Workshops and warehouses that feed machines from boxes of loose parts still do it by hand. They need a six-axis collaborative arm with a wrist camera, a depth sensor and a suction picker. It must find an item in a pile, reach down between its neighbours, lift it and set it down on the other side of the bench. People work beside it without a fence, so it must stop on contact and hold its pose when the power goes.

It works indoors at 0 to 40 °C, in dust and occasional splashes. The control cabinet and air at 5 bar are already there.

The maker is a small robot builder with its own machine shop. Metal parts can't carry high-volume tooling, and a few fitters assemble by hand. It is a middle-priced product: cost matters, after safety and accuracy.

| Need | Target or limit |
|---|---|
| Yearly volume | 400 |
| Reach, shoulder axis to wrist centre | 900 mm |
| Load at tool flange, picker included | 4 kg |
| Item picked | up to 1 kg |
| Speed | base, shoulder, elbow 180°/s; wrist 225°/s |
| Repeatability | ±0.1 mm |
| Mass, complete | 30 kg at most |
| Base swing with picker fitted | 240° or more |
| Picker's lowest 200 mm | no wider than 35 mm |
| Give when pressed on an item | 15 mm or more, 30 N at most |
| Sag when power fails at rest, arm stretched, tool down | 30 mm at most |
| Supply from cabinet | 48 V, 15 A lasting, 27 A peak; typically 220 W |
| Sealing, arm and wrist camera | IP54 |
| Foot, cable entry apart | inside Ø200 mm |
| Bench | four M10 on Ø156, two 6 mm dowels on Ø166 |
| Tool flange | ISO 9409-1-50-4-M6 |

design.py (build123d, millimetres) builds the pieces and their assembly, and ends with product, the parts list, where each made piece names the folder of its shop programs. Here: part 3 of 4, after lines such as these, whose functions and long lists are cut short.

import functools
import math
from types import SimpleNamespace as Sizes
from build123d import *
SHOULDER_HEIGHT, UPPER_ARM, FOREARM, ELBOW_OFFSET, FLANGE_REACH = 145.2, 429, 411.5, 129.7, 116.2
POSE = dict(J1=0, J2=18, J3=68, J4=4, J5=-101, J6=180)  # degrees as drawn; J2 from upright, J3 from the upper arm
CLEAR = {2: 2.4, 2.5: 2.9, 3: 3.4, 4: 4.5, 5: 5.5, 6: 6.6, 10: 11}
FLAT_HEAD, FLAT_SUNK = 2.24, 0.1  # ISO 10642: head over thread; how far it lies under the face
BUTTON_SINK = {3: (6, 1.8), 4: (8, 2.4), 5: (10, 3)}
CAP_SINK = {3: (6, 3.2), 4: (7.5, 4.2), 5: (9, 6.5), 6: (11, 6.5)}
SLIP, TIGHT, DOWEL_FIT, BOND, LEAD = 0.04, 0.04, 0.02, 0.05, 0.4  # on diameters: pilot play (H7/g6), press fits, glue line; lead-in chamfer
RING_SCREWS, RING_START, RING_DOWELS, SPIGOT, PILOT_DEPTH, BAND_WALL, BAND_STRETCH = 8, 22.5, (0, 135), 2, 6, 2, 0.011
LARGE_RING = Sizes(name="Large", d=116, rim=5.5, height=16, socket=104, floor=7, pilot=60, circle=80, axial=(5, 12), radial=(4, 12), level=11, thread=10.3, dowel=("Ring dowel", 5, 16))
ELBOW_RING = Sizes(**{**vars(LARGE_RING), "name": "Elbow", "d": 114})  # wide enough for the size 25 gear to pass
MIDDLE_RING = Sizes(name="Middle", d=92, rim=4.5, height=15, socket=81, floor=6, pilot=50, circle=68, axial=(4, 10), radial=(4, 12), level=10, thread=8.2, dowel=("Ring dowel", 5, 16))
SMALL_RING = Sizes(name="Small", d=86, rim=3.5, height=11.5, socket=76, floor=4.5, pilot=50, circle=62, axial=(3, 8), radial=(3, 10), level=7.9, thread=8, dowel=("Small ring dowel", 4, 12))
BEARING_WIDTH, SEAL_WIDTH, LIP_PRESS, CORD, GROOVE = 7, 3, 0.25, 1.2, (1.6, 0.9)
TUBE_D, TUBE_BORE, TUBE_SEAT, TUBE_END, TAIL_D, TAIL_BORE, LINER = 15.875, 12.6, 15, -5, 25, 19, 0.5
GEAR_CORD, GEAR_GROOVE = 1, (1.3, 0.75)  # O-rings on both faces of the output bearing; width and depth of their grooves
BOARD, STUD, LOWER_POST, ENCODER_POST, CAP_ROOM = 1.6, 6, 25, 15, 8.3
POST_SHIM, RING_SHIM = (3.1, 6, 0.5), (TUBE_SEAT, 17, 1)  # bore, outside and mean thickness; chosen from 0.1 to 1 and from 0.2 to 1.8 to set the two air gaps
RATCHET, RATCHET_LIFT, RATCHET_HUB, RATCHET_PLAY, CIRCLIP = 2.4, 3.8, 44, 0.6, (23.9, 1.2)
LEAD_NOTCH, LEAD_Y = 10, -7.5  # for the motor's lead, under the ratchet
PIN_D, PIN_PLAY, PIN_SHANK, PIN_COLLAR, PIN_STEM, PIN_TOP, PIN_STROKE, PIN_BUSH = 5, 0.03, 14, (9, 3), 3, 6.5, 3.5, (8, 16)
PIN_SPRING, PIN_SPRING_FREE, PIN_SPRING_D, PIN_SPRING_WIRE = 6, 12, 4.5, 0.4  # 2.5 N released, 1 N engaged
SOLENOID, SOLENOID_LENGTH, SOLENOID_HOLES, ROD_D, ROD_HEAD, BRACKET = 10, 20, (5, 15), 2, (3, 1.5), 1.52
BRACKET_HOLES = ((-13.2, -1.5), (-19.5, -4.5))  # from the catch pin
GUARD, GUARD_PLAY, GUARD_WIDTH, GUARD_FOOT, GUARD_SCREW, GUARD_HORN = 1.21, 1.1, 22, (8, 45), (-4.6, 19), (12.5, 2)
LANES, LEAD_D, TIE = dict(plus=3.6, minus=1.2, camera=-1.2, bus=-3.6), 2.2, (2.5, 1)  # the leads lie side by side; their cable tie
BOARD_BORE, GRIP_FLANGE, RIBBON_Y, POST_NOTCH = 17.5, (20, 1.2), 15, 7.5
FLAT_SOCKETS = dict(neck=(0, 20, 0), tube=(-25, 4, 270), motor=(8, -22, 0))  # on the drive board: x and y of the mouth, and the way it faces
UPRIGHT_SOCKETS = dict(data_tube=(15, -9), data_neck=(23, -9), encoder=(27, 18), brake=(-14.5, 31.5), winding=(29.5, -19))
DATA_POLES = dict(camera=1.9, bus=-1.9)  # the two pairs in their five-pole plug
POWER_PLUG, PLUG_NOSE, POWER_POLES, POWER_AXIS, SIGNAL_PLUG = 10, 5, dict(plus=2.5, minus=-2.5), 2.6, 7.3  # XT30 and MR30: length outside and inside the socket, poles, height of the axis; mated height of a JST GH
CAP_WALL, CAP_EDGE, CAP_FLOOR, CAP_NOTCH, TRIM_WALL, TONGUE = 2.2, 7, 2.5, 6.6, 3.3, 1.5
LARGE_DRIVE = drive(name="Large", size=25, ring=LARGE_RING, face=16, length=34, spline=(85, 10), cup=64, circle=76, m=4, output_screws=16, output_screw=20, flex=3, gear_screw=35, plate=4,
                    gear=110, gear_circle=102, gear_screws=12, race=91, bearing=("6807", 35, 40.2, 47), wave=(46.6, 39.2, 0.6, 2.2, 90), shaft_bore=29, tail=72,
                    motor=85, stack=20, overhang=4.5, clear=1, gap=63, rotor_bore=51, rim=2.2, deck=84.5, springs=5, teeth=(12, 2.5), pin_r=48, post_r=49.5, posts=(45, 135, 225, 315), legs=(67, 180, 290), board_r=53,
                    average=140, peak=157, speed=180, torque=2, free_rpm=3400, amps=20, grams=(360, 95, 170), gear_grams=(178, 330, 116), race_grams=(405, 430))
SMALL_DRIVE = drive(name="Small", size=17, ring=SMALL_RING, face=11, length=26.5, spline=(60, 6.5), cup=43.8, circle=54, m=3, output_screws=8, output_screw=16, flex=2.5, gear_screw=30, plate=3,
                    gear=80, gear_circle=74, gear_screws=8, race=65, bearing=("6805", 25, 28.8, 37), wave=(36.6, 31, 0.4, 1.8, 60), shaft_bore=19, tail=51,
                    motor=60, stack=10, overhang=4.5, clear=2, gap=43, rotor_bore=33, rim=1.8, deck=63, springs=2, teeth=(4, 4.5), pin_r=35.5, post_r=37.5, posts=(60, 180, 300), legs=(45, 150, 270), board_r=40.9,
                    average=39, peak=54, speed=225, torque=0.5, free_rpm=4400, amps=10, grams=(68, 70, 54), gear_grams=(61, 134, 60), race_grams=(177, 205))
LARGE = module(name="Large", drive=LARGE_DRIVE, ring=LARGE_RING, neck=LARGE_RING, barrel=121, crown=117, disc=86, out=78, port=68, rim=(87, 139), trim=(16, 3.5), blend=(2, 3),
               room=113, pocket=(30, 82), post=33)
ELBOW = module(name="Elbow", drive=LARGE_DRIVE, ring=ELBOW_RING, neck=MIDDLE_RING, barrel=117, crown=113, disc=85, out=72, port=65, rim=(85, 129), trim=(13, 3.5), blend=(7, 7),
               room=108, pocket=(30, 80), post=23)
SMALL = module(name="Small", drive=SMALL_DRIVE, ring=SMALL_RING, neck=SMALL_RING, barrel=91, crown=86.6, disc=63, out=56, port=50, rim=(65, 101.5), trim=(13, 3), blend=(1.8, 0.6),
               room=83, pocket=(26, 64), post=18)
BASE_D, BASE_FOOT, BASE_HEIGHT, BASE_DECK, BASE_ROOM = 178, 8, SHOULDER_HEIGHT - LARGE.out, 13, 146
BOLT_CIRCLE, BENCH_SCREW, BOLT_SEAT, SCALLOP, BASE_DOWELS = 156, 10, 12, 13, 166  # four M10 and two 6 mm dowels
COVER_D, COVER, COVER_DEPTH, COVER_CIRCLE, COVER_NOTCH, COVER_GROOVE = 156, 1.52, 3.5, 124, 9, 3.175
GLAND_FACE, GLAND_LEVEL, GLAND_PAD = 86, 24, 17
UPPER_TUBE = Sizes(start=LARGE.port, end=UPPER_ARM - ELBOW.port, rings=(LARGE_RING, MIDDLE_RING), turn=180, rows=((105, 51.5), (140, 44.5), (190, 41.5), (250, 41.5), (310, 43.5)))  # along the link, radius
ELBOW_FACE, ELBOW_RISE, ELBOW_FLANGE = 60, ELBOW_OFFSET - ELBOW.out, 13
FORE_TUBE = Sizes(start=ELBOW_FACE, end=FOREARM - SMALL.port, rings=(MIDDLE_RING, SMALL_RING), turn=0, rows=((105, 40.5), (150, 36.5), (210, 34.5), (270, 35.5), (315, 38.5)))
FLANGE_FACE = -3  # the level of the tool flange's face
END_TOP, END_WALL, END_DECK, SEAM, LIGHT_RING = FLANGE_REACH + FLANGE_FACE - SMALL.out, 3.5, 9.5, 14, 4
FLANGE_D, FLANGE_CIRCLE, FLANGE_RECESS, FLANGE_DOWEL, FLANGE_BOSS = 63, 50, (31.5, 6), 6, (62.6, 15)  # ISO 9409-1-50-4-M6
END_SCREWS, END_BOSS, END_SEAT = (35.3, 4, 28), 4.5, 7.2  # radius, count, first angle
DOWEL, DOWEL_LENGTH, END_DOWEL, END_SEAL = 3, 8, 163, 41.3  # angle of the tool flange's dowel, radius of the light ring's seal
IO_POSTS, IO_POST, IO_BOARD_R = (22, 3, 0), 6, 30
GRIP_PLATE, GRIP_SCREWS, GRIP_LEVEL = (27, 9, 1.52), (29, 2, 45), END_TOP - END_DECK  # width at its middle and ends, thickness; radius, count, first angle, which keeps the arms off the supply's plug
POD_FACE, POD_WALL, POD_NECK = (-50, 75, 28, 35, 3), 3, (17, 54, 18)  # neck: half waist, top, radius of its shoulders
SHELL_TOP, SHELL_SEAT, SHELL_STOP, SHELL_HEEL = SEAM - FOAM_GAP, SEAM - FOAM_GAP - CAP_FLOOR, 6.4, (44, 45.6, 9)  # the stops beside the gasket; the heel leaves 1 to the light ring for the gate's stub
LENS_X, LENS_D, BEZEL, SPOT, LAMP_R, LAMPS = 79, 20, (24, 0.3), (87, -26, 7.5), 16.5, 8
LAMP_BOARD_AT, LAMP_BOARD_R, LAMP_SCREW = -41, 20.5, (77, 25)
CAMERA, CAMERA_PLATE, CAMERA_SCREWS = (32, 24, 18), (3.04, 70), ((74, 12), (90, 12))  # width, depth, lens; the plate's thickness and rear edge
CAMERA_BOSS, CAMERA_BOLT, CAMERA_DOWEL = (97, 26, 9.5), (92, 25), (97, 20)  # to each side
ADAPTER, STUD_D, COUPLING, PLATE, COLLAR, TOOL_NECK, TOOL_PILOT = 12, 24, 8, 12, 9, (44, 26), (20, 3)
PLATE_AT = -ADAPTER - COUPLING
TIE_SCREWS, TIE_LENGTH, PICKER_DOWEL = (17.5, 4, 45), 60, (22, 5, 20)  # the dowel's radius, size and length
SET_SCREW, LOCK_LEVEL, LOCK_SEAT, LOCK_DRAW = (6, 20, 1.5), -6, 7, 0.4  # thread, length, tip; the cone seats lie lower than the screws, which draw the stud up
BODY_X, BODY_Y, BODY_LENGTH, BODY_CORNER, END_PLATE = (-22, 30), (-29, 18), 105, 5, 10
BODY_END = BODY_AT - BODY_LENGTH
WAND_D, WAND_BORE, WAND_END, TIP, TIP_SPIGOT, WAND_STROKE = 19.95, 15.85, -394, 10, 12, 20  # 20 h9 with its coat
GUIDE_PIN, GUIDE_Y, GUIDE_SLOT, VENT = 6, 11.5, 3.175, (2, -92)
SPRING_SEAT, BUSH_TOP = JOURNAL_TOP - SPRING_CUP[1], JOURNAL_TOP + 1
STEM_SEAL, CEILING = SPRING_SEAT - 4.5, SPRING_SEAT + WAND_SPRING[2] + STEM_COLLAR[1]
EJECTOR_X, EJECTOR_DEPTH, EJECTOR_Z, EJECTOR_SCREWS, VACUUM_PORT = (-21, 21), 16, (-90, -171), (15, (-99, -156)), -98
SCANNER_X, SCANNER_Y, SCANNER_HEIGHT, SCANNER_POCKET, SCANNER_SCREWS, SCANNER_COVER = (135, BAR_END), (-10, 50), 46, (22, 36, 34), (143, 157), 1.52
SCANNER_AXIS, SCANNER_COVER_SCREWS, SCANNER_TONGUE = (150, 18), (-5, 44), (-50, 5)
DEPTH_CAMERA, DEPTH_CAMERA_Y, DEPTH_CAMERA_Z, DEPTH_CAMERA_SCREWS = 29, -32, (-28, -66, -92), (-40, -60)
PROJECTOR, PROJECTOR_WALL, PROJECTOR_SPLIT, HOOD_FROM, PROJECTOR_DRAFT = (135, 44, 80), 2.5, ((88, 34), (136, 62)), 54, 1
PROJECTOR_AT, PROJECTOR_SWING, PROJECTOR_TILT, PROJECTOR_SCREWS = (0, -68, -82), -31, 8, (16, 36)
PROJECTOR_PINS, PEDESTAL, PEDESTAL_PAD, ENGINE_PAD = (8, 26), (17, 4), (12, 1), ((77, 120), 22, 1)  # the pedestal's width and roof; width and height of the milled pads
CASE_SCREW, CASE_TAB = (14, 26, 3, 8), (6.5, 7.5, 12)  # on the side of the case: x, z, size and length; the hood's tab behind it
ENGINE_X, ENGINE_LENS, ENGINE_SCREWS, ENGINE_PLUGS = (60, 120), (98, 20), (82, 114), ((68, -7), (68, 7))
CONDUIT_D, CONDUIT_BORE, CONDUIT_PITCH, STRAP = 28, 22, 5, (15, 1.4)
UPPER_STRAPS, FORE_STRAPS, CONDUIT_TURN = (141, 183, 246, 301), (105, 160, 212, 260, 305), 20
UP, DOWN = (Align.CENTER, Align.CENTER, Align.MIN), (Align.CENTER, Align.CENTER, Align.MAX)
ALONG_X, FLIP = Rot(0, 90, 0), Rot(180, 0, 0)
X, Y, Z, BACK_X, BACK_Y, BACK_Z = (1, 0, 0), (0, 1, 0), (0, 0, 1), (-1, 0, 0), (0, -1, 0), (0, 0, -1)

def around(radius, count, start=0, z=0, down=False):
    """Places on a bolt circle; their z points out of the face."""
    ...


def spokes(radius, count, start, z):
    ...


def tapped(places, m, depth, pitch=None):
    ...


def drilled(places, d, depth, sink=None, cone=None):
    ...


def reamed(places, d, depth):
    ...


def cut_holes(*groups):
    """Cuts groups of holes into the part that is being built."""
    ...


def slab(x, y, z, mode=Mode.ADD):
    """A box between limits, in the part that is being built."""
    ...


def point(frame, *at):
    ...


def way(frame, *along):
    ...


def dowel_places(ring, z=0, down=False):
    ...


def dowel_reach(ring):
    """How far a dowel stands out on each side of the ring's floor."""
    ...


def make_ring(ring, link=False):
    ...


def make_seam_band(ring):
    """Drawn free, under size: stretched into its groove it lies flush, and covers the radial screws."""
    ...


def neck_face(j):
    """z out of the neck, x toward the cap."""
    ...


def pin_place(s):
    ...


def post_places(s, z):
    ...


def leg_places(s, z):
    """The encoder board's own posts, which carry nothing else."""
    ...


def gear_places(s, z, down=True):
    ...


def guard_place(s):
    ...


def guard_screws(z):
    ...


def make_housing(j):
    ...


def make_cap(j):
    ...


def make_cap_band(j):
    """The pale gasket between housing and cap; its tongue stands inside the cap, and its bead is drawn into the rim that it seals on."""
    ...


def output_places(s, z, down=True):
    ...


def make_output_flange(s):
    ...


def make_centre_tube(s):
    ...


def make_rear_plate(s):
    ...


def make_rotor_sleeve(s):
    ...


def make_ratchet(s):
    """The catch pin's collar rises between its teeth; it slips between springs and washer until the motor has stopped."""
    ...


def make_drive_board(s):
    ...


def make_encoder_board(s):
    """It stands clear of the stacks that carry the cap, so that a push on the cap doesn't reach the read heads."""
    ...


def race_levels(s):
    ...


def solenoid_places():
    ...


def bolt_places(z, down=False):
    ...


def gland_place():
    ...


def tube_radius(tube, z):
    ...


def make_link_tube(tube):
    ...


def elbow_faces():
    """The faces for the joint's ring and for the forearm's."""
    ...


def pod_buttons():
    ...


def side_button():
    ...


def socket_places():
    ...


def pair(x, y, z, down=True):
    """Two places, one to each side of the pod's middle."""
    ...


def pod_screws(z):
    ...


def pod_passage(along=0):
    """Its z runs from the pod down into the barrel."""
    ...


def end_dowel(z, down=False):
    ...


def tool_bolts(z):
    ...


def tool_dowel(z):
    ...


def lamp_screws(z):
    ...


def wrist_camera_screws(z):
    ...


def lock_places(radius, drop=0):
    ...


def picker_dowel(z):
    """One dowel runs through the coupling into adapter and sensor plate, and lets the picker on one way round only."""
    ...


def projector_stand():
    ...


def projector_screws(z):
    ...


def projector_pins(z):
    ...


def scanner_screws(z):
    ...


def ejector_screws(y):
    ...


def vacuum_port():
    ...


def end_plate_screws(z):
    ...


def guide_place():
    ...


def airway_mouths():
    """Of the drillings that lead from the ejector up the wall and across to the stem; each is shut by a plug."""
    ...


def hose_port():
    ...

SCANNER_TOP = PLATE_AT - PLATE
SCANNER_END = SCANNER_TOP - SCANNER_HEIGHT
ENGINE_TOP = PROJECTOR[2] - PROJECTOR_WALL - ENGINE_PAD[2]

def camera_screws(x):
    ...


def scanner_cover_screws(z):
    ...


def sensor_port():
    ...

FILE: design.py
def make_camera_plug():
    back, side, top = SCANNER_X[0] + SCANNER_TONGUE[1], DEPTH_CAMERA_Y - DEPTH_CAMERA / 2, DEPTH_CAMERA_Z[0]
    with BuildPart() as piece:
        slab((back + 3, back + 25), (side - 12, side), (top - 33, top - 10))
        chamfer(piece.edges().filter_by(Axis.Y), 2)
        slab((back + 8, back + 20 + TIGHT / 2), (side, side + 6), (top - 24, top - 18 + TIGHT / 2))
        with Locations(Pos(back + 14, side, top - 21) * Rot(90, 0, 0)):
            Cone(6, 4, 26, align=UP)
    return piece.part


def projector_block(start, end, wall=0):
    """Widest at the level where it starts, and drafted toward the other."""
    length, width, _ = PROJECTOR
    with BuildPart() as block:
        with BuildSketch(Plane.XY.offset(start)) as plan:
            with Locations((length / 2, 0)):
                Rectangle(length - 2 * wall, width - 2 * wall)
            fillet(plan.vertices().group_by(Axis.X)[-1], 19 - wall)
            fillet(plan.vertices().group_by(Axis.X)[0], 7 - wall)
        with BuildSketch(Plane.XY.offset(end + math.copysign(wall, start - end))):
            add(plan.sketch_local)
            offset(amount=-(abs(end - start) - wall) * math.tan(math.radians(PROJECTOR_DRAFT)))
        loft(ruled=True)
    return block.part


def side_prism(*corners):
    with BuildPart() as prism:
        with BuildSketch(Plane.XZ):
            Polygon(*corners, align=None)
        extrude(amount=60, both=True)
    return prism.part


def hood_space():
    """All that lies above the seam between the case and its hood."""
    (x0, z0), (x1, z1) = PROJECTOR_SPLIT
    return side_prism((-40, z0), (x0, z0), (x1, z1), (180, z1), (180, 120), (-40, 120))


def engine_screws(z, down=True):
    return [Pos(x, 0, z) * (FLIP if down else Pos()) for x in ENGINE_SCREWS]


def plug_places():
    return [Pos(x, y, PROJECTOR[2]) for x, y in ENGINE_PLUGS]


def case_wall(inset=0):
    """The place of the screw in the case's side, on the outside or further in."""
    x, z = CASE_SCREW[:2]
    return Pos(x, PROJECTOR[1] / 2 - (PROJECTOR_SPLIT[1][1] - z) * math.tan(math.radians(PROJECTOR_DRAFT)), z) * Rot(-90 - PROJECTOR_DRAFT, 0, 0) * Pos(0, 0, -inset)


def case_holes():
    """Through the case's wall, and in the hood's tab."""
    return drilled([case_wall()], CLEAR[CASE_SCREW[2]], PROJECTOR_WALL + 0.5), tapped([case_wall(PROJECTOR_WALL)], CASE_SCREW[2], CASE_TAB[1] + 1)


def hood_tab():
    (length, thickness, height), seam = CASE_TAB, PROJECTOR_SPLIT[0][1]
    wall = case_wall(PROJECTOR_WALL).position
    with BuildPart() as tab:
        with BuildSketch(Plane.XY.offset(seam)):
            with Locations((wall.X, wall.Y + (seam - wall.Z) * math.tan(math.radians(PROJECTOR_DRAFT)) - 0.02)):
                Rectangle(length, thickness, align=(Align.CENTER, Align.MAX))
        extrude(amount=-height, taper=PROJECTOR_DRAFT)
    return tab.part


def case_body():
    with BuildPart() as body:
        add(projector_block(PROJECTOR_SPLIT[1][1], 0))
        chamfer(body.edges().group_by(Axis.Z)[0], 1.2)
        add(hood_space(), mode=Mode.SUBTRACT)
    return body.part


def case_room():
    with BuildPart() as room:
        add(projector_block(PROJECTOR_SPLIT[1][1], 0, PROJECTOR_WALL))
        fillet(room.edges().group_by(Axis.Z)[0], PROJECTOR_WALL / 2)
        with Locations(*engine_screws(0, False)):
            Cylinder(CLEAR[3] / 2, 3, align=UP)
        with Locations((ENGINE_LENS[0], 0, 0)):
            Cylinder(ENGINE_LENS[1] / 2 + 0.5, 3, align=UP)
    return room.part


def make_projector_case():
    with BuildPart() as piece:
        add(case_body())
        add(case_room(), mode=Mode.SUBTRACT)
        cut_holes(case_holes()[0])
    return piece.part


def pedestal_top(wall=0):
    """The sloping face that lies against the sensor plate."""
    return Rot(0, PROJECTOR_TILT, 0) * Pos(0, 0, SCANNER_TOP - PROJECTOR_AT[2] - wall)


def hood_solid(wall, roof):
    """High over the engine; the pedestal on its low tail runs into the front wall as a rib, and ends by roof under the sensor plate."""
    seam, top, front = PROJECTOR_SPLIT[0][1], PROJECTOR[2], HOOD_FROM + wall
    tail = seam + PROJECTOR_WALL - wall
    start, end = (pedestal_top() * Pos(PROJECTOR_PINS[0], 0, 0)).position.X, HOOD_FROM + 10
    with BuildPart() as pedestal:
        with BuildSketch(Plane.XY.offset(seam)):
            with Locations(((start + end) / 2, 0)):
                SlotCenterToCenter(end - start, PEDESTAL[0] - 2 * wall)
        extrude(amount=20, taper=2)
        split(bisect_by=Plane(pedestal_top(roof)), keep=Keep.BOTTOM)
    with BuildPart() as solid:
        add(projector_block(seam, top, wall))
        add(side_prism((-5, tail), (front, tail), (front + 1, top + 1), (-5, top + 1)), mode=Mode.SUBTRACT)
        add(pedestal.part)
    return solid.part


def hood_body(stock=0):
    first, last = PROJECTOR_PINS[0], PROJECTOR_SCREWS[1]
    with BuildPart() as body:
        add(hood_solid(0, PEDESTAL_PAD[1]))
        add(hood_space(), mode=Mode.INTERSECT)
        with BuildSketch(Plane(pedestal_top(-stock))):
            with Locations(((first + last) / 2, 0)):
                SlotCenterToCenter(last - first, PEDESTAL_PAD[0])
        extrude(amount=-PEDESTAL_PAD[1] - stock - 0.5)
    return body.part


def hood_room(stock=0):
    x, width, _ = ENGINE_PAD
    with BuildPart() as room:
        add(hood_solid(PROJECTOR_WALL, PEDESTAL[1]))
        slab(x, (-width / 2, width / 2), (ENGINE_TOP - stock, PROJECTOR[2]), Mode.SUBTRACT)
        with Locations(*plug_places()):
            Box(13, 7, 2 * PROJECTOR_WALL + 1)
    return room.part


def hood_holes():
    on_pad = lambda stations: [pedestal_top() * Pos(x, 0, 0) for x in stations]
    return dict(pedestal=[drilled(on_pad(PROJECTOR_SCREWS), CLEAR[4], PEDESTAL[1] + 0.5), reamed(on_pad(PROJECTOR_PINS), SMALL_RING.dowel[1] - DOWEL_FIT, PEDESTAL[1] + 0.5)],
                roof=[drilled(engine_screws(PROJECTOR[2], False), CLEAR[3], PROJECTOR[2] - ENGINE_TOP + 0.5)], tab=[case_holes()[1]])


def make_projector_hood():
    """The projector's frame and heat sink: the engine lies on its upper pad in thermal paste, and its lower pad is pinned and screwed to the sensor plate.
    Its own skin and the plate take the engine's 10 W at about 22 K over the room; the plastic case is only a cover."""
    with BuildPart() as piece:
        add(hood_body())
        add(hood_room(), mode=Mode.SUBTRACT)
        add(hood_tab())
        for holes in hood_holes().values():
            cut_holes(*holes)
    return piece.part


def engine_holes():
    return [*engine_screws(PROJECTOR_WALL), *engine_screws(ENGINE_TOP, False)]


def make_projector_engine():
    with BuildPart() as piece:
        slab(ENGINE_X, (-14, 14), (PROJECTOR_WALL, ENGINE_TOP))
        for x in range(ENGINE_X[0] + 20, ENGINE_X[1] - 4, 6):
            slab((x, x + 3), (8, 14), (12, 66), Mode.SUBTRACT)
        with Locations((ENGINE_LENS[0], 0, 0.5)):
            Cylinder(ENGINE_LENS[1] / 2, 3, align=UP)
        with Locations(*plug_places()):
            Box(12, 6, 20, mode=Mode.SUBTRACT)
        cut_holes(drilled(engine_holes(), 3, 7))
    return piece.part


def make_projector_plug():
    with BuildPart() as piece:
        Box(17, 11, 20, align=UP)
        chamfer(piece.edges().filter_by(Axis.Z), 2)
        Box(12 + TIGHT, 6 + TIGHT, 10, align=DOWN)
        Cone(4.6, 3.4, 28, align=UP)
    return piece.part


# ================================================================ conduit and straps, in the frame of their link
def conduit_offset(tube, z):
    return tube_radius(tube, z) + CONDUIT_D / 2 + 0.15


@functools.cache
def conduit_path(fore):
    tube = FORE_TUBE if fore else UPPER_TUBE
    stations = (88, *FORE_STRAPS) if fore else (120, *UPPER_STRAPS, 330)
    return Edge.make_spline([Vector(0, conduit_offset(tube, z), z) for z in stations] + [Vector(-3, 58.5, 355), Vector(-14, 62, 410), Vector(-38, 63, 470)] * fore)


def make_conduit(fore):
    path = conduit_path(fore)
    count = 2 * round(path.length / CONDUIT_PITCH)
    section = lambda t, d: Wire.make_circle(d / 2, Plane(path @ t, x_dir=Vector(0, 1, 0).cross(path % t), z_dir=path % t))
    outside = Shell.make_loft([section(k / count, CONDUIT_D - 2.6 * (k % 2)) for k in range(count + 1)], ruled=True)
    inside = Shell.make_loft([section(k / 16, CONDUIT_BORE) for k in range(17)], ruled=True)
    return Solid(Shell([*outside.faces(), *inside.faces(), *[Face(section(t, CONDUIT_D), [section(t, CONDUIT_BORE)]) for t in (0, 1)]]))


def make_strap(tube, station):
    def loop(z, grow):
        r, small, y = tube_radius(tube, z) + grow, CONDUIT_D / 2 + grow, conduit_offset(tube, z)
        s = (r - small) / y
        c = math.sqrt(1 - s * s)
        with BuildSketch(Plane.XY.offset(z)) as outline:
            with BuildLine():
                ThreePointArc((-r * c, r * s), (0, -r), (r * c, r * s))
                Line((r * c, r * s), (small * c, y + small * s))
                ThreePointArc((small * c, y + small * s), (0, y + small), (-small * c, y + small * s))
                Line((-small * c, y + small * s), (-r * c, r * s))
            make_face()
        return outline.sketch

    ends = (station - STRAP[0] / 2, station + STRAP[0] / 2)
    with BuildPart() as piece:
        loft([loop(z, STRAP[1] - 0.1) for z in ends], ruled=True)
        loft([loop(z, -0.1) for z in ends], ruled=True, mode=Mode.SUBTRACT)
    return piece.part


# ================================================================ the made pieces of each size
def make_large_ring():
    return make_ring(LARGE_RING)


def make_large_housing():
    return make_housing(LARGE)

def make_large_rear_plate():
    return make_rear_plate(LARGE_DRIVE)


def make_large_rotor_sleeve():
    return make_rotor_sleeve(LARGE_DRIVE)


def make_large_output_flange():
    return make_output_flange(LARGE_DRIVE)


def make_large_centre_tube():
    return make_centre_tube(LARGE_DRIVE)


def make_large_ratchet():
    return make_ratchet(LARGE_DRIVE)


def make_large_encoder_board():
    return make_encoder_board(LARGE_DRIVE)


def make_large_drive_board():
    return make_drive_board(LARGE_DRIVE)


def make_large_seam_band():
    return make_seam_band(LARGE_RING)


def make_large_link_ring():
    return make_ring(LARGE_RING, link=True)


def make_upper_arm():
    return make_link_tube(UPPER_TUBE)


def make_elbow_housing():
    return make_housing(ELBOW)


def make_middle_link_ring():
    return make_ring(MIDDLE_RING, link=True)


def make_middle_seam_band():
    return make_seam_band(MIDDLE_RING)


def make_elbow_ring():
    return make_ring(ELBOW_RING)


def make_elbow_seam_band():
    return make_seam_band(ELBOW_RING)


def make_forearm():
    return make_link_tube(FORE_TUBE)


def make_small_housing():
    return make_housing(SMALL)


def make_small_rear_plate():
    return make_rear_plate(SMALL_DRIVE)


def make_small_rotor_sleeve():
    return make_rotor_sleeve(SMALL_DRIVE)


def make_small_output_flange():
    return make_output_flange(SMALL_DRIVE)


def make_small_centre_tube():
    return make_centre_tube(SMALL_DRIVE)


def make_small_ratchet():
    return make_ratchet(SMALL_DRIVE)


def make_small_encoder_board():
    return make_encoder_board(SMALL_DRIVE)


def make_small_drive_board():
    return make_drive_board(SMALL_DRIVE)


def make_small_link_ring():
    return make_ring(SMALL_RING, link=True)


def make_small_seam_band():
    return make_seam_band(SMALL_RING)


def make_small_ring():
    return make_ring(SMALL_RING)


def make_large_cap():
    return make_cap(LARGE)


def make_large_cap_band():
    return make_cap_band(LARGE)


def make_elbow_cap():
    return make_cap(ELBOW)


def make_elbow_cap_band():
    return make_cap_band(ELBOW)


def make_small_cap():
    return make_cap(SMALL)


def make_small_cap_band():
    return make_cap_band(SMALL)


# ================================================================ where the links stand
def onto(frame, angle):
    """The wrist module whose neck is screwed to the output of this one."""
    return frame * Rot(0, 0, angle) * neck_face(SMALL).inverse()


BASE_TOP = Pos(0, 0, BASE_HEIGHT) * Rot(0, 0, 180)
AXIS_1 = BASE_TOP * Rot(0, 0, POSE["J1"])
AXIS_2 = AXIS_1 * neck_face(LARGE) * Rot(0, 0, -POSE["J2"])
AXIS_3 = AXIS_2 * Pos(UPPER_ARM, 0, LARGE.out - ELBOW.out) * Rot(0, 0, 180)
BEND = AXIS_3 * Pos(0, 0, -ELBOW_RISE) * Rot(0, 0, 180 - POSE["J3"])
AXIS_4 = BEND * Pos(FOREARM, 0, 0) * FLIP * Rot(0, 0, 180) * Pos(0, 0, -SMALL.out)
AXIS_5 = onto(AXIS_4, POSE["J4"])
AXIS_6 = onto(AXIS_5, POSE["J5"])
TOOL = AXIS_6 * Pos(0, 0, -END_TOP) * Rot(0, 0, POSE["J6"])
UPPER_LINK, FORE_LINK = AXIS_2 * Pos(0, 0, LARGE.out) * ALONG_X, BEND * ALONG_X
UPPER_CONDUIT = UPPER_LINK * Rot(0, 0, CONDUIT_TURN)
LAMP = TOOL * Pos(LENS_X, 0, LAMP_BOARD_AT + BOARD) * FLIP
TOOL_FACE = TOOL * Pos(0, 0, FLANGE_FACE)
BEAMER = TOOL_FACE * projector_stand() * Rot(0, -PROJECTOR_TILT, 0)

# frame: of the housing; face: what the output is screwed to; case, output: their links; sense: of a positive turn about the module's z
AXES = [Sizes(name="J1", module=LARGE, frame=AXIS_1, face=BASE_TOP, case="shoulder", output="base", sense=1),
        Sizes(name="J2", module=LARGE, frame=AXIS_2, face=AXIS_1 * neck_face(LARGE), case="upper arm", output="shoulder", sense=-1),
        Sizes(name="J3", module=ELBOW, frame=AXIS_3, face=BEND * elbow_faces()[0], case="upper arm", output="forearm", sense=-1),
        Sizes(name="J4", module=SMALL, frame=AXIS_4, face=AXIS_5 * neck_face(SMALL), case="forearm", output="wrist 1", sense=1),
        Sizes(name="J5", module=SMALL, frame=AXIS_5, face=AXIS_6 * neck_face(SMALL), case="wrist 1", output="wrist 2", sense=1),
        Sizes(name="J6", module=SMALL, frame=AXIS_6, face=TOOL * Pos(0, 0, END_TOP), case="wrist 2", output="tool", sense=1)]
J1, J2, J3, J4, J5, J6 = AXES

# ================================================================ copies, joins and order of assembly
PLACES, BODIES, JOINS, SCREWS = {}, {"base": []}, [], {}
SCREW_KINDS = {"Button screw": "ISO7380", "Cap screw": "ISO4762", "Stainless screw": "ISO4762", "Countersunk screw": "ISO10642", "Tapping screw": "TAPPING"}


def copy(name, place, body):
    PLACES.setdefault(name, []).append(place)
    BODIES.setdefault(body, []).append(f"{name}-{len(PLACES[name])}")
    return BODIES[body][-1]


def joined(piece, host, how):
    JOINS.append([piece, host, how])
    return piece


def put(pieces, frame=None, side=1, travel=0):
    """A step: the pieces come along the frame's z, from its positive or negative side."""
    step = {"put": [pieces] if isinstance(pieces, str) else pieces}
    return step if frame is None else {**step, "from": way(frame, 0, 0, side), "travel": travel}


def group(name, steps, *move):
    return [{"group": name, "steps": steps}, put("@" + name, *move)]


def screw_in(kind, d, length, frame, places, body, reach=4):
    """One step for each direction that the screws come from; those of drives, rings and picker go in with thread locker, unless they bear on plastic."""
    name, rows = f"{kind} {'' if kind == 'Tapping screw' else 'M'}{d}x{length}", {}
    SCREWS[name] = f"{SCREW_KINDS[kind]} {name.split()[-1]}"
    for place in places:
        rows.setdefault(str([round(v, 3) + 0.0 for v in way(frame * place)]), (frame * place, []))[1].append(copy(name, frame * place, body))
    return [put(copies, place, 1, length + reach) for place, copies in rows.values()]


def diamond_name(ring):
    return ring.dowel[0].replace("dowel", "diamond pin")


def pin_pair(ring, first, second, host, body):
    """A dowel, and a diamond pin whose x points at it."""
    return [joined(copy(name, place, body), host, "press") for name, place in ((ring.dowel[0], first), (diamond_name(ring), second))]


def ring_on(name, ring, face, host, body):
    first, second = dowel_places(ring, -dowel_reach(ring))
    dowels = pin_pair(ring, face * first, face * second * Rot(0, 0, 90 - (RING_DOWELS[1] - RING_DOWELS[0]) / 2), host, body)
    seats = around(ring.circle / 2, RING_SCREWS, RING_START, ring.floor - BUTTON_SINK[ring.axial[0]][1])
    return [put(dowels, face, 1, 12), put(copy(name, face, body), face, 1, 20), *screw_in("Button screw", *ring.axial, face, seats, body, ring.height)]


def ring_closed(ring, face, body):
    band = copy(f"{ring.name} seam band", face, body)
    screws = screw_in("Countersunk screw", *ring.radial, face, spokes(ring.d / 2 - BAND_WALL - FLAT_SUNK, RING_SCREWS, RING_START, ring.level), body)
    return [*screws, {"put": [band], "in_place": "wound"}]


def fit_stator(axis):
    j, s, at = axis.module, axis.module.drive, axis.frame
    axis.housing = copy(f"{j.name} housing", at, axis.case)
    axis.stator, axis.bush = joined(copy(f"{s.name} stator", at, axis.case), axis.housing, "glue"), joined(copy("Pin bush", at * pin_place(s), axis.case), axis.housing, "press")
    return [put(axis.housing), put(axis.bush, at, 1, 80), put([axis.stator, copy(f"{s.name} windings", at, axis.case)], at, -1, 80)]


# The bearings' inner rings sit on k5 seats, drawn size on size
def fit_gear(axis):
    """Flexspline and circular spline go in first, both still round; the wave generator then enters by the toothed end, turning slowly.
    Each of the four bolted faces round the grease has an O-ring inside its screws."""
    s, at, face, rotor = axis.module.drive, axis.frame, axis.face, f"{axis.name} rotor"
    plate, axis.shaft = copy(f"{s.name} rear plate", at, axis.case), copy(f"{s.name} wave generator", at, rotor)
    bearing = [joined(copy(f"{s.name} bearing outer ring", at * Pos(0, 0, s.rear_bearing), axis.case), plate, "glue"),
               joined(copy(f"{s.name} bearing inner ring", at * Pos(0, 0, s.rear_bearing), rotor), axis.shaft, "press")]
    rear = [put(plate), put(bearing, at, -1, 15), put(copy(f"{s.name} plate O-ring", at * Pos(0, 0, s.gear_back + GROOVE[1] / 2), axis.case), at, -1, 15)]
    axis.flexspline, axis.spline = copy(f"{s.name} flexspline", at, axis.case), copy(f"{s.name} circular spline", face, axis.output)
    rollers = [copy(f"{s.name} roller bearing outer ring", at, axis.case), copy(f"{s.name} roller bearing inner ring", face, axis.output)]
    seal = joined(copy(f"{s.name} lip seal", at, axis.case), rollers[0], "press")
    low, high, _ = race_levels(s)
    sealed = [put(rollers), put(seal, at, -1, 10), put(copy(f"{s.name} race O-ring", at * Pos(0, 0, high - GEAR_GROOVE[1] / 2), axis.case), at, 1, 10),
              put(copy(f"{s.name} spigot O-ring", face * Pos(0, 0, low + GEAR_GROOVE[0] / 2), axis.output), at, -1, 10)]
    return [*group(f"{axis.name} rear plate", rear, at, -1, 50), put(axis.flexspline, at, -1, 50), *group(f"{axis.name} output bearing", sealed, at, -1, 50),
            *screw_in("Cap screw", s.m, s.gear_screw, at, gear_places(s, low + 1), axis.case, 15), put(axis.spline, at, -1, 25), put(axis.shaft, at, -1, 70)]


def fit_rotor(axis):
    s, at, rotor = axis.module.drive, axis.frame, f"{axis.name} rotor"
    axis.sleeve = joined(copy(f"{s.name} rotor sleeve", at, rotor), axis.shaft, "press")
    axis.rotor = joined(copy(f"{s.name} rotor", at, rotor), axis.sleeve, "glue")
    return group(f"{axis.name} magnets", [put(axis.sleeve), put(axis.rotor, at, 1, 50)], at, 1, 100)


def fit_output(axis):
    s, at, face = axis.module.drive, axis.frame, axis.face
    bearing = [joined(copy(f"{s.name} bearing inner ring", at * Pos(0, 0, s.front_bearing), f"{axis.name} rotor"), axis.shaft, "press"),
               copy(f"{s.name} bearing outer ring", face * Pos(0, 0, s.front_bearing), axis.output)]
    flange = copy(f"{s.name} output flange", face, axis.output)
    axis.tube = joined(copy(f"{s.name} centre tube", face, axis.output), flange, "press")
    output = [put(flange), put(axis.tube, face, 1, 25), put(copy(f"{s.name} bearing spring", face * Pos(0, 0, s.floor), axis.output), face, 1, 110),
              put(copy(f"{s.name} flange O-ring", face * Pos(0, 0, s.face - GROOVE[1] / 2), axis.output), face, 1, 110)]
    return [put(bearing, at, -1, 15), *group(f"{axis.name} output", output, at, -1, 120),
            *screw_in("Cap screw", s.m, s.output_screw, face, output_places(s, s.ring.floor + CAP_SINK[s.m][1]), axis.output, 18)]


def fit_brake(axis):
    """The solenoid goes in before the ratchet, whose teeth would lie over its bracket's foot; a gap between them passes it."""
    s, at, rotor = axis.module.drive, axis.frame, f"{axis.name} rotor"
    foot, wall = at * pin_place(s), at * guard_place(s)
    axis.guard, axis.spring = copy("Cable guard", wall, axis.case), copy("Brake spring", foot * Pos(0, 0, -PIN_SHANK - PIN_SPRING), axis.case)
    axis.pin, axis.solenoid, axis.plunger = copy("Catch pin", foot, f"{axis.name} catch"), copy("Solenoid", foot, axis.case), copy("Solenoid plunger", foot, f"{axis.name} plunger")
    seats = [place * Pos(0, 0, BRACKET) for place in solenoid_places()]
    brake = [put([axis.solenoid, axis.plunger]), put(copy("Solenoid bracket", foot, axis.case), foot * seats[0], 1, 15), *screw_in("Cap screw", 2, 4, foot, seats, axis.case)]
    axis.clutch = [copy(f"{s.name} clutch spring", at, rotor), copy(f"{s.name} ratchet", at, f"{axis.name} ratchet")]
    stack = [*axis.clutch, copy("Clutch washer", at * Pos(0, 0, s.ratchet + RATCHET), rotor), copy("Circlip", at * Pos(0, 0, s.circlip), rotor)]
    return [put(axis.guard, at, 1, 70), *screw_in("Button screw", 3, 6, wall, guard_screws(GUARD), axis.case, 55), put(axis.spring, at, 1, 80), put(axis.pin, at, 1, 70),
            *group(f"{axis.name} brake", brake, at, 1, 70), *screw_in("Button screw", 3, 6, foot, [Pos(x, y, BRACKET) for x, y in BRACKET_HOLES], axis.case, 55),
            *[put(piece, at, 1, 60) for piece in stack]]


def fit_encoders(axis):
    """Each air gap is set on its own, to 0.1. The motor's ring is gauged from the deck, and the shims under the board's posts are chosen to suit;
    then the tube's shoulder is gauged from the upper read heads, and the output ring's shim is peeled to suit.
    The rings are bonded with a medium-strength retainer, and are pulled off to change the board or the brake."""
    s, at, face = axis.module.drive, axis.frame, axis.face
    legs = lambda name, z: put([copy(name, at * place, axis.case) for place in leg_places(s, z)], at, 1, 65)
    return [put(joined(copy("Motor encoder ring", at * Pos(0, 0, s.motor_ring), f"{axis.name} rotor"), axis.sleeve, "glue"), at, 1, 55),
            legs("Post shim", s.deck), legs(f"Standoff {ENCODER_POST}", s.deck + POST_SHIM[2]), put(copy(f"{s.name} encoder board", at * Pos(0, 0, s.encoder_board), axis.case), at, 1, 50),
            *screw_in("Button screw", 3, 6, at, leg_places(s, s.encoder_board + BOARD), axis.case, 40), put(copy("Ring shim", face * Pos(0, 0, s.tube_shoulder), axis.output), at, 1, 45),
            put(joined(copy("Output encoder ring", face * Pos(0, 0, s.output_ring), axis.output), axis.tube, "glue"), at, 1, 45),
            put(joined(copy(f"{s.name} cable liner", face, axis.output), axis.tube, "snap"), at, 1, 150)]


def fit_drive_board(axis):
    j, s, at = axis.module, axis.module.drive, axis.frame
    posts = lambda length, z: put([copy(f"Standoff {length}", at * place, axis.case) for place in post_places(s, z)], at, 1, 65)
    axis.board = copy(f"{s.name} drive board", at * Pos(0, 0, s.drive_board), axis.case)
    return [posts(LOWER_POST, s.deck), put(axis.board, at, 1, 40), posts(j.post, s.drive_board + BOARD)]


def fit_module(axis):
    return [*fit_stator(axis), *fit_gear(axis), *fit_rotor(axis), *fit_output(axis), *fit_brake(axis), *fit_encoders(axis), *fit_drive_board(axis)]


def fit_cap(axis):
    """When all leads are plugged in, they are gripped at the tube and tied at the guard, and the cap goes on."""
    j, s, at = axis.module, axis.module.drive, axis.frame
    grip, tie = joined(copy("Lead grip", at * Pos(0, 0, s.drive_board), axis.case), axis.board, "snap"), joined(copy("Cable tie", at * guard_place(s), axis.case), axis.guard, "tie")
    cap = [put(copy(f"{j.name} cap", at, axis.case)), put(copy(f"{j.name} cap band", at, axis.case), at, -1, 10)]
    return [put(grip, at, 1, 40), {"put": [tie], "in_place": "tied"}, *group(f"{axis.name} cap", cap, at, 1, 70),
            *screw_in("Stainless screw", 3, 8, at, post_places(s, j.top - CAP_ROOM + CAP_FLOOR), axis.case, 8)]


def close_base():
    """After the robot cable has been plugged to the leads of the first joint; the base is then bolted to its bench."""
    here, cover = Pos(), COVER_DEPTH - COVER
    steps = [put(copy("Base gasket", Pos(0, 0, COVER_DEPTH), "base"), here, -1, 10), put(copy("Base cover", Pos(0, 0, cover), "base"), here, -1, 10),
             *screw_in("Button screw", 3, 6, here, around(COVER_CIRCLE / 2, 4, 45, cover, True), "base")]
    for place in bolt_places(BOLT_SEAT):
        steps.append({"put": [copy("Bench screw", place, "base")], "path": [[0, 0, 34], [60 * v for v in way(place, *X)]]})
    return steps


def fit_arm():
    """From the base outward: each module or tube drops into the ring before it, or brings its own ring along."""
    def by_output(axis, host):
        fixing = ring_on("Large ring", LARGE_RING, axis.face, host, axis.output)
        return [*fixing, *group(f"{axis.name} module", fit_module(axis), axis.face, 1, 30), *ring_closed(LARGE_RING, axis.face, axis.output)]

    base = copy("Base", Pos(), "base")
    steps = [put(base), put(copy("Cable gland", gland_place(), "base"), gland_place(), 1, 15), *by_output(J1, base), *close_base()]
    steps += by_output(J2, J1.housing)
    face = AXIS_2 * neck_face(LARGE)
    fixing = ring_on("Large link ring", LARGE_RING, face, J2.housing, "upper arm")
    steps += [*fixing, put(copy("Upper arm", UPPER_LINK, "upper arm"), face, 1, 20), *ring_closed(LARGE_RING, face, "upper arm")]

    def by_neck(axis, name):
        module, face = fit_module(axis), axis.frame * neck_face(axis.module)
        fixing = ring_on(name, axis.module.neck, face, axis.housing, axis.case)
        return [*group(f"{axis.name} module", module + fixing, face, -1, 25), *ring_closed(axis.module.neck, face, axis.case)]

    steps += by_neck(J3, "Middle link ring")
    elbow, face = copy("Elbow", BEND, "forearm"), BEND * elbow_faces()[1]
    fixing, link_fixing = ring_on("Elbow ring", ELBOW_RING, J3.face, elbow, "forearm"), ring_on("Middle link ring", MIDDLE_RING, face, elbow, "forearm")
    steps += [*group("elbow", [put(elbow), *fixing, *link_fixing], J3.face, -1, 25), *ring_closed(ELBOW_RING, J3.face, "forearm"),
              put(copy("Forearm", FORE_LINK, "forearm"), face, 1, 20), *ring_closed(MIDDLE_RING, face, "forearm")]
    return steps + by_neck(J4, "Small link ring") + by_neck(J5, "Small ring") + by_neck(J6, "Small ring")


def fit_end_module():
    """It goes on open, so that the leads from the last joint can be gripped and plugged in from below."""
    at, case = TOOL, copy("End module", TOOL, "tool")
    fixing = ring_on("Small ring", SMALL_RING, J6.face, case, "tool")
    wall = [put(copy(name, at * place, "tool"), at * place, 1, 20) for name, places in (("Push button", [*pod_buttons(), side_button()]), ("Tool socket", socket_places())) for place in places]
    dowels = [joined(copy("Small dowel", at * place, "tool"), case, "press") for place in pair(*CAMERA_DOWEL, SEAM - CAMERA_PLATE[0], False)]
    plate = copy("Tool flange", at, "tool")
    flange = [put(plate), put(joined(copy("Small dowel", at * end_dowel(SEAM - LIGHT_RING - DOWEL_LENGTH / 2), "tool"), plate, "press"), at, 1, 10),
              put([copy(f"Standoff {IO_POST}", at * place, "tool") for place in around(*IO_POSTS, FLANGE_BOSS[1])], at, 1, 12),
              put(copy("IO board", at * Pos(0, 0, FLANGE_BOSS[1] + IO_POST), "tool"), at, 1, 10), *screw_in("Button screw", 3, 6, at, around(*IO_POSTS, FLANGE_BOSS[1] + IO_POST + BOARD), "tool"),
              put(joined(copy("Light ring", at, "tool"), plate, "glue"), at, 1, 20)]
    camera = [put(copy("Camera plate", at, "tool")), put(copy("Wrist camera", at, "tool"), at, -1, 10), *screw_in("Cap screw", 2, 6, at, wrist_camera_screws(SEAM), "tool")]
    shell, face = copy("Pod shell", at, "tool"), at * Pos(0, 0, POD_FACE[0])
    window, lens = joined(copy("Pod window", face, "tool"), shell, "glue"), face * Pos(LENS_X, 0, 0)
    bezel = joined(copy("Lens bezel", lens, "tool"), window, "glue")
    pod = [put(shell), put(window, at, -1, 10), put([bezel, joined(copy("Blanking disc", face * Pos(*SPOT[:2], 0), "tool"), window, "glue")], at, -1, 12),
           put(joined(copy("Lens glass", lens, "tool"), bezel, "glue"), at, -1, 10), put(copy("Lamp board", LAMP, "tool"), at, 1, 70),
           *screw_in("Tapping screw", 2.2, 6.5, at, lamp_screws(LAMP_BOARD_AT + BOARD), "tool", 55), put(joined(copy("Pod gasket", at * Pos(0, 0, SHELL_TOP), "tool"), shell, "glue"), at, 1, 10)]
    under, across = (at * Pos(0, 0, GRIP_LEVEL) * Rot(0, 0, turn) * FLIP for turn in (0, GRIP_SCREWS[2]))
    holder = copy("Grip plate", across, "tool")
    anchor = [put(holder, at, -1, 45), *screw_in("Button screw", 3, 6, across, around(*GRIP_SCREWS[:2], 0, GRIP_PLATE[2]), "tool", 40)]
    return [*group("end module", [put(case), *fixing, *anchor, *wall, put(dowels, at, -1, 12)], at, -1, 25), *ring_closed(SMALL_RING, J6.face, "tool"),
            put(joined(copy("Lead grip", under, "tool"), holder, "snap"), at, -1, 45),
            put(copy("Light ring O-ring", at * Pos(0, 0, SEAM + (GROOVE[1] - BOND) / 2), "tool"), at, -1, 10),
            *group("tool flange", flange, at, -1, 30), *screw_in("Stainless screw", 4, 12, at, around(*END_SCREWS, END_SEAT, True), "tool", 8),
            *group("camera", camera, at, -1, 15), *screw_in("Stainless screw", 3, 8, at, pair(*CAMERA_BOLT, SEAM - CAMERA_PLATE[0]), "tool"),
            *group("pod", pod, at, -1, 70), *screw_in("Stainless screw", 3, 10, at, pod_screws(SHELL_SEAT), "tool", 65)]


def fit_picker():
    at, tool = TOOL_FACE, lambda name, place=Pos(): copy(name, TOOL_FACE * place, "tool")
    wand, plate, port = copy("Wand", at, "wand"), tool("End plate"), at * vacuum_port()
    piston, tip = joined(copy("Wand piston", at, "wand"), wand, "glue"), joined(copy("Wand tip", at, "wand"), wand, "glue")
    fitting, cup = (copy(name, at * Pos(0, 0, WAND_END - TIP), "wand") for name in ("Cup fitting", "Suction cup"))
    seal, body = copy("Piston O-ring", at * Pos(0, 0, STEM_SEAL), "wand"), tool("Tool body")
    guide = joined(tool("Guide pin", guide_place() * Pos(0, 0, GUIDE_Y - BODY_Y[1])), body, "press")
    suction = [put(body), *[put(tool("Airway plug", place), at * place, 1, 8) for place in airway_mouths()], put(joined(tool("Piston bush"), body, "press"), at, -1, 75),
               put(joined(tool("Vacuum stem"), body, "glue"), at, -1, 100), put(guide, port, 1, 12), put(tool("Wand spring", Pos(0, 0, SPRING_SEAT)), at, -1, 95),
               *group("wand", [put(piston), {"put": [seal], "in_place": "wound"}, put(wand, at, -1, 25), put(tip, at, -1, 20)], at, -1, 75),
               *group("end plate", [put(plate), put(joined(tool("Wand bush"), plate, "press"), at, 1, 15)], at, -1, 240),
               *screw_in("Cap screw", 4, 12, at, end_plate_screws(BODY_END - END_PLATE + CAP_SINK[4][1]), "tool", 6), put([fitting, cup], at, -1, 15),
               *group("ejector", [put(tool("Ejector")), put(tool("Ejector O-ring", vacuum_port() * Pos(0, 0, 0.6)), port, -1, 5), put(tool("Hose elbow", hose_port()), at, 1, 10)], port, 1, 25),
               *screw_in("Stainless screw", 4, 20, at, ejector_screws(BODY_Y[1] + EJECTOR_DEPTH - 3), "tool", 5)]
    case, across = tool("Scanner case"), at * ALONG_X
    scanner = [put(case), put(joined(tool("Grommet", Pos(*SCANNER_AXIS, SCANNER_TOP)), case, "press"), at, 1, 10),
               put(joined(tool("Scanner"), case, "glue"), at, -1, 40), put(tool("Scanner cover", Pos(0, 0, SCANNER_END - SCANNER_COVER)), at, -1, 10),
               *screw_in("Button screw", 3, 6, at, scanner_cover_screws(SCANNER_END - SCANNER_COVER), "tool"), put(tool("Depth camera"), across, 1, 35),
               *screw_in("Cap screw", 3, 10, at, camera_screws(SCANNER_X[0]), "tool")]
    beamer = lambda name: copy(name, BEAMER, "tool")
    hood = beamer("Projector hood")
    pins = pin_pair(SMALL_RING, *[at * place for place in projector_pins(SCANNER_TOP - dowel_reach(SMALL_RING))], hood, "tool")
    off_pins = [[distance * v for v in way(frame, *BACK_Z)] for frame, distance in ((at, SMALL_RING.dowel[2]), (BEAMER, 50))]
    projector = [{"group": "projector hood", "steps": [put(hood), put(pins, at, 1, 45)]}, {"put": ["@projector hood"], "path": off_pins},
                 *screw_in("Button screw", 4, 10, at, [place * FLIP for place in projector_screws(SCANNER_TOP - PEDESTAL[1])], "tool", 18),
                 put(beamer("Projector engine"), BEAMER, -1, 60), *screw_in("Button screw", 3, 8, BEAMER, engine_screws(PROJECTOR[2], False), "tool"),
                 put(beamer("Projector case"), BEAMER, -1, 65), *screw_in("Button screw", 3, 8, BEAMER, engine_screws(0), "tool"),
                 *screw_in("Button screw", *CASE_SCREW[2:], BEAMER, [case_wall()], "tool")]
    coupling, adapter = tool("Tool coupling"), tool("Tool adapter")
    dowel = joined(tool("Picker dowel", picker_dowel(PLATE_AT + (COUPLING - PICKER_DOWEL[2]) / 2)), coupling, "press")
    picker = [*suction, put(tool("Tool neck"), at, 1, 10), put(tool("Tool collar"), at, 1, 10), put(tool("Sensor plate"), at, 1, 10), *group("coupling", [put(coupling), put(dowel, at, 1, 20)], at, 1, 10),
              *screw_in("Cap screw", 4, TIE_LENGTH, at, around(*TIE_SCREWS, -ADAPTER - CAP_SINK[4][1]), "tool", 20),
              *group("scanner", scanner, at, -1, 20), *screw_in("Cap screw", 4, 20, at, scanner_screws(PLATE_AT), "tool"), *projector]
    plugs = [put(joined(copy("Projector plug", BEAMER * place, "tool"), "Projector engine-1", "press"), BEAMER, 1, 14) for place in plug_places()]
    plugs += [put(joined(tool("Camera plug"), "Depth camera-1", "press"), at * FLIP * Rot(-90, 0, 0), 1, 12), put(tool("Sensor plug", sensor_port()), at, 1, 12)]
    plugs += [put(joined(copy(name, TOOL * place, "tool"), f"Tool socket-{k}", "press"), TOOL * place, 1, 10) for k, name, place in zip((1, 2), ("Tool plug", "Socket cap"), socket_places())]
    locks = lock_places((STUD_D - LOCK_SEAT + SET_SCREW[2]) / 2 + LOCK_DRAW)
    return [*group("adapter", [put(adapter), put(joined(tool("Dowel", tool_dowel(-5)), adapter, "press"), at, 1, 12)], at, -1, 10),
            *screw_in("Cap screw", 6, 12, at, tool_bolts(CAP_SINK[6][1] - ADAPTER), "tool", 8), *group("picker", picker, at, -1, 40),
            *[put(tool("Set screw", place), at * place, 1, SET_SCREW[1] + 8) for place in locks], *plugs]


def strap_on(name, link, frame, stations, body):
    conduit = copy(f"{name} conduit", frame, body)
    straps = [joined(joined(copy(f"{name} strap {k + 1}", frame, body), link, "tie"), conduit, "tie") for k in range(len(stations))]
    return [put(conduit, frame * Rot(-90, 0, 0), 1, 40), {"put": straps, "in_place": "tied"}]


ORDER = [*fit_arm(), *fit_end_module(), *[step for axis in AXES for step in fit_cap(axis)], *fit_picker(),
         *strap_on("Upper arm", "Upper arm-1", UPPER_CONDUIT, UPPER_STRAPS, "upper arm"), *strap_on("Forearm", "Forearm-1", FORE_LINK, FORE_STRAPS, "forearm")]
BENCH_SCREWS = [name for name in BODIES["base"] if name.startswith("Bench screw")]

# ================================================================ cables
BEND_R = 7.5  # of the leads inside the joints


def via(body, frame, *stops):
    return [[body, point(frame, *at), way(frame, *heading)] for at, heading in stops]


def backward(run):
    return [[body, at, [-v for v in heading]] for body, at, heading in reversed(run)]


def through(before, body, points, after):
    """A free loop between two held runs."""
    line = [Vector(p) for p in (before[-1][1], *points, after[0][1])]
    return [*before, *via(body, Pos(), *[(tuple(b), tuple(c - a)) for a, b, c in zip(line, line[1:], line[2:])]), *after]


def cable(d, finish, run):
    return {"d": d, "finish": finish, "through": run}


def board_top(axis):
    return axis.module.drive.drive_board + BOARD


def over_board(axis, *stops, frame=Pos()):
    return via(axis.case, axis.frame * Pos(0, 0, board_top(axis)) * frame, *stops)


def rise(axis, side, y):
    """Up to the grip over the centre tube, or from the neck to the tie on the guard; and where it is held, over the drive board."""
    j, s = axis.module, axis.module.drive
    if side == "tube":
        held, run = (0, y, BOARD + GRIP_FLANGE[1]), via(axis.case, axis.frame, ((0, y, j.out), Z))
    else:
        x, bend = s.guard + GUARD + LEAD_D / 2, 12 if s is LARGE_DRIVE else 9.5
        held, run = (x, y, SIGNAL_PLUG), via(axis.case, axis.frame, ((x + bend, y, j.out), BACK_X), ((x, y, j.out + bend), Z))
    return run + over_board(axis, (held, Z)), held


def arch(axis, start, end):
    """Over, and down at another place."""
    span = (end[0] - start[0], end[1] - start[1], 0)
    height = min(max(start[2], end[2]) + math.hypot(*span) / 2, axis.module.post + 1)
    return over_board(axis, (((start[0] + end[0]) / 2, (start[1] + end[1]) / 2, height), span), (end, BACK_Z))


def into_upright(axis, start, socket, pole=0):
    x, y = UPRIGHT_SOCKETS[socket]
    return arch(axis, start, (x, y + pole, SIGNAL_PLUG)) + over_board(axis, ((x, y + pole, 1), BACK_Z))


def into_flat(axis, start, socket, pole=0):
    """Over, down to the board and along it into a plug that lies flat."""
    x, y, facing = FLAT_SOCKETS[socket]
    mouth, turn = Pos(x, y, POWER_AXIS) * Rot(0, 0, facing), BEND_R + POWER_POLES["plus"]
    run = [((POWER_PLUG + turn - pole, turn, 4), BACK_Y)] * (socket == "tube") + [((POWER_PLUG, pole, 0), BACK_X), ((-PLUG_NOSE, pole, 0), BACK_X)]
    aim = (mouth * Pos(run[0][0]) * Pos(-BEND_R * Vector(run[0][1]))).position
    toward = Vector(aim.X - start[0], aim.Y - start[1]).normalized()
    return over_board(axis, (tuple(Vector(start) + BEND_R * (toward + Vector(Z))), tuple(toward))) + over_board(axis, *run, frame=mouth)


def to_board(axis, side, lane):
    run, held = rise(axis, side, LANES[lane])
    return run + (into_upright(axis, held, f"data_{side}", DATA_POLES[lane]) if lane in DATA_POLES else into_flat(axis, held, side, POWER_POLES[lane]))

def stretches(y):
    """What lies before each module, and after the last."""
    return [via("base", Pos(), ((y, GLAND_FACE - 9, GLAND_LEVEL), BACK_Y), ((y, 30, GLAND_LEVEL), BACK_Y), ((0, -y, BASE_HEIGHT + TUBE_END), Z)), via("shoulder", J2.face, ((0, -y, 10), Z)),
            via("upper arm", UPPER_LINK, ((0, y, UPPER_ARM / 2), Z)), via("forearm", BEND, ((0, y, ELBOW_RISE + TUBE_END), BACK_Z), ((ELBOW_FACE - 8, y, 0), X), ((FOREARM / 2, y, 0), X)),
            via("wrist 1", J4.face, ((0, -y, 10), BACK_Z)), via("wrist 2", J5.face, ((0, -y, 10), BACK_Z)), via("tool", J6.face, ((0, y, TUBE_END), BACK_Z))]


def sides(axis):
    """The side by which the leads arrive, and that by which they leave."""
    return ("tube", "neck") if axis in (J1, J2) else ("neck", "tube")


IO_TOP, IO_SOCKET = FLANGE_BOSS[1] + IO_POST + BOARD, 10  # the board's upper side, and the height of the upright XT30 on it
IO_PLUGS = dict(power=(2, 19.5), data=(1, -15), pod=(13, -5.5), camera=(13, 7), side=(11, 20), socket_1=(1, -24), socket_2=(14.5, -16.5))


def io_plug(name, y=0):
    top = IO_SOCKET if name == "power" else 1
    return via("tool", TOOL, ((IO_PLUGS[name][0], IO_PLUGS[name][1] + y, IO_TOP + top), Z))


def to_io_board(lane):
    """Through the grip, and round a loop that lets the board be plugged in before the flange is closed."""
    y, held = LANES[lane], GRIP_LEVEL - BOARD - GRIP_FLANGE[1]
    name, pole, plug = ("data", -DATA_POLES[lane], SIGNAL_PLUG) if lane in DATA_POLES else ("power", -POWER_POLES[lane], IO_SOCKET + POWER_PLUG)
    x, far, low, high = IO_PLUGS[name][0], IO_PLUGS[name][1] + pole, held - BEND_R, IO_TOP + plug + BEND_R
    loop = [((-BEND_R, y, low), BACK_X), ((-BEND_R - abs(far - y) / 2, (y + far) / 2, (low + high) / 2), (0, far - y, high - low)), ((x - BEND_R, far, high), X), ((x, far, high - BEND_R), BACK_Z)]
    return via("tool", TOOL, ((0, y, held), BACK_Z), *loop) + backward(io_plug(name, pole))


def into_pod(x, y):
    return via("tool", TOOL * pod_passage(), ((x, y, 0), BACK_Z), ((x, y, -18), BACK_Z))


def harness():
    """Supply, bus and the wrist camera's shielded pair are ready-made leads from board to board; a lead's plug passes the centre tube before the split grip goes on."""
    leads = []
    for lane, finish in (("plus", "red plastic"), ("minus", "blue plastic"), ("bus", "green plastic"), ("camera", "black rubber")):
        ends = [to_board(axis, sides(axis)[0], lane) for axis in AXES] + [to_io_board(lane)]
        starts = [[]] + [backward(to_board(axis, sides(axis)[1], lane)) for axis in AXES]
        leads += [cable(LEAD_D, finish, a + b + c) for a, b, c in zip(starts, stretches(LANES[lane]), ends)]
    return leads


def module_leads(axis):
    """Flat leads: three motor phases, the pairs of the winding's thermistor and of the solenoid, and the ribbon between the boards."""
    s, at = axis.module.drive, axis.frame
    x, coil, under = s.guard + GUARD + 1.3, s.motor / 2 - s.rim - 1.6, s.deck - 3.3
    motor, sensor, brake, ribbon = (x, LEAD_Y, 3), (x, LEAD_Y - 2.2, 3), (0, s.pin_r - SOLENOID / 2 + 0.6, 3), (s.guard + 0.5, RIBBON_Y, SIGNAL_PLUG)
    phases, heat = (via(axis.case, at, ((coil, end[1], under), X), ((x - 5.5, end[1], under), X), ((x, end[1], under + 5.5), Z)) + over_board(axis, (end, Z)) for end in (motor, sensor))
    level = s.encoder_board + BOARD + 2
    encoder = via(axis.case, at, ((s.guard - 8, RIBBON_Y, level), X), ((ribbon[0] - 3, RIBBON_Y, level), X), ((ribbon[0], RIBBON_Y, level + 3), Z)) + over_board(axis, (ribbon, Z))
    return [cable(1.8, "yellow plastic", phases + into_flat(axis, motor, "motor")), cable(1.2, "black plastic", over_board(axis, (brake, (0, -1, 1))) + into_upright(axis, brake, "brake")),
            cable(0.8, "orange plastic", heat + into_upright(axis, sensor, "winding")), cable(0.8, "white plastic", encoder + into_upright(axis, ribbon, "encoder"))]


def end_leads():
    rear = lambda place, depth: via("tool", TOOL * place, ((0, 0, -depth), Z))
    lamps = [via("tool", TOOL, ((64 + x, 19.5, 8), BACK_Z), ((LENS_X + 3 + x, 19.5, LAMP_BOARD_AT + BOARD), BACK_Z)) for x in (-0.7, 0.7)]
    pod = [io_plug("pod", y) + into_pod(x, y) + end for (x, y), end in zip(((-2.5, -3), (0, -4), (2.5, -3), (-1.5, 3), (0, 4)), (*[rear(place, 14) for place in pod_buttons()], *lamps))]
    wall = [io_plug("side") + rear(side_button(), 14), *[io_plug(f"socket_{k}") + rear(place, 10) for k, place in enumerate(socket_places(), 1)]]
    back = (LENS_X - CAMERA[0] / 2 + CAMERA_PLATE[1]) / 2
    camera = io_plug("camera") + into_pod(0, 0) + via("tool", TOOL, ((back, 0, 28), BACK_Z), ((back, 0, SEAM - CAMERA_PLATE[0]), BACK_Z))
    return [*[cable(1.4, "grey plastic", run) for run in pod + wall], cable(LEAD_D, "black rubber", camera)]


def in_conduit(fore, x=0, y=0):
    path, frame, body = (conduit_path(True), FORE_LINK, "forearm") if fore else (conduit_path(False), UPPER_CONDUIT, "upper arm")
    return via(body, frame, *[(tuple(path @ (k / 8) + Vector(x, y, 0)), tuple(path % (k / 8))) for k in range(9)])
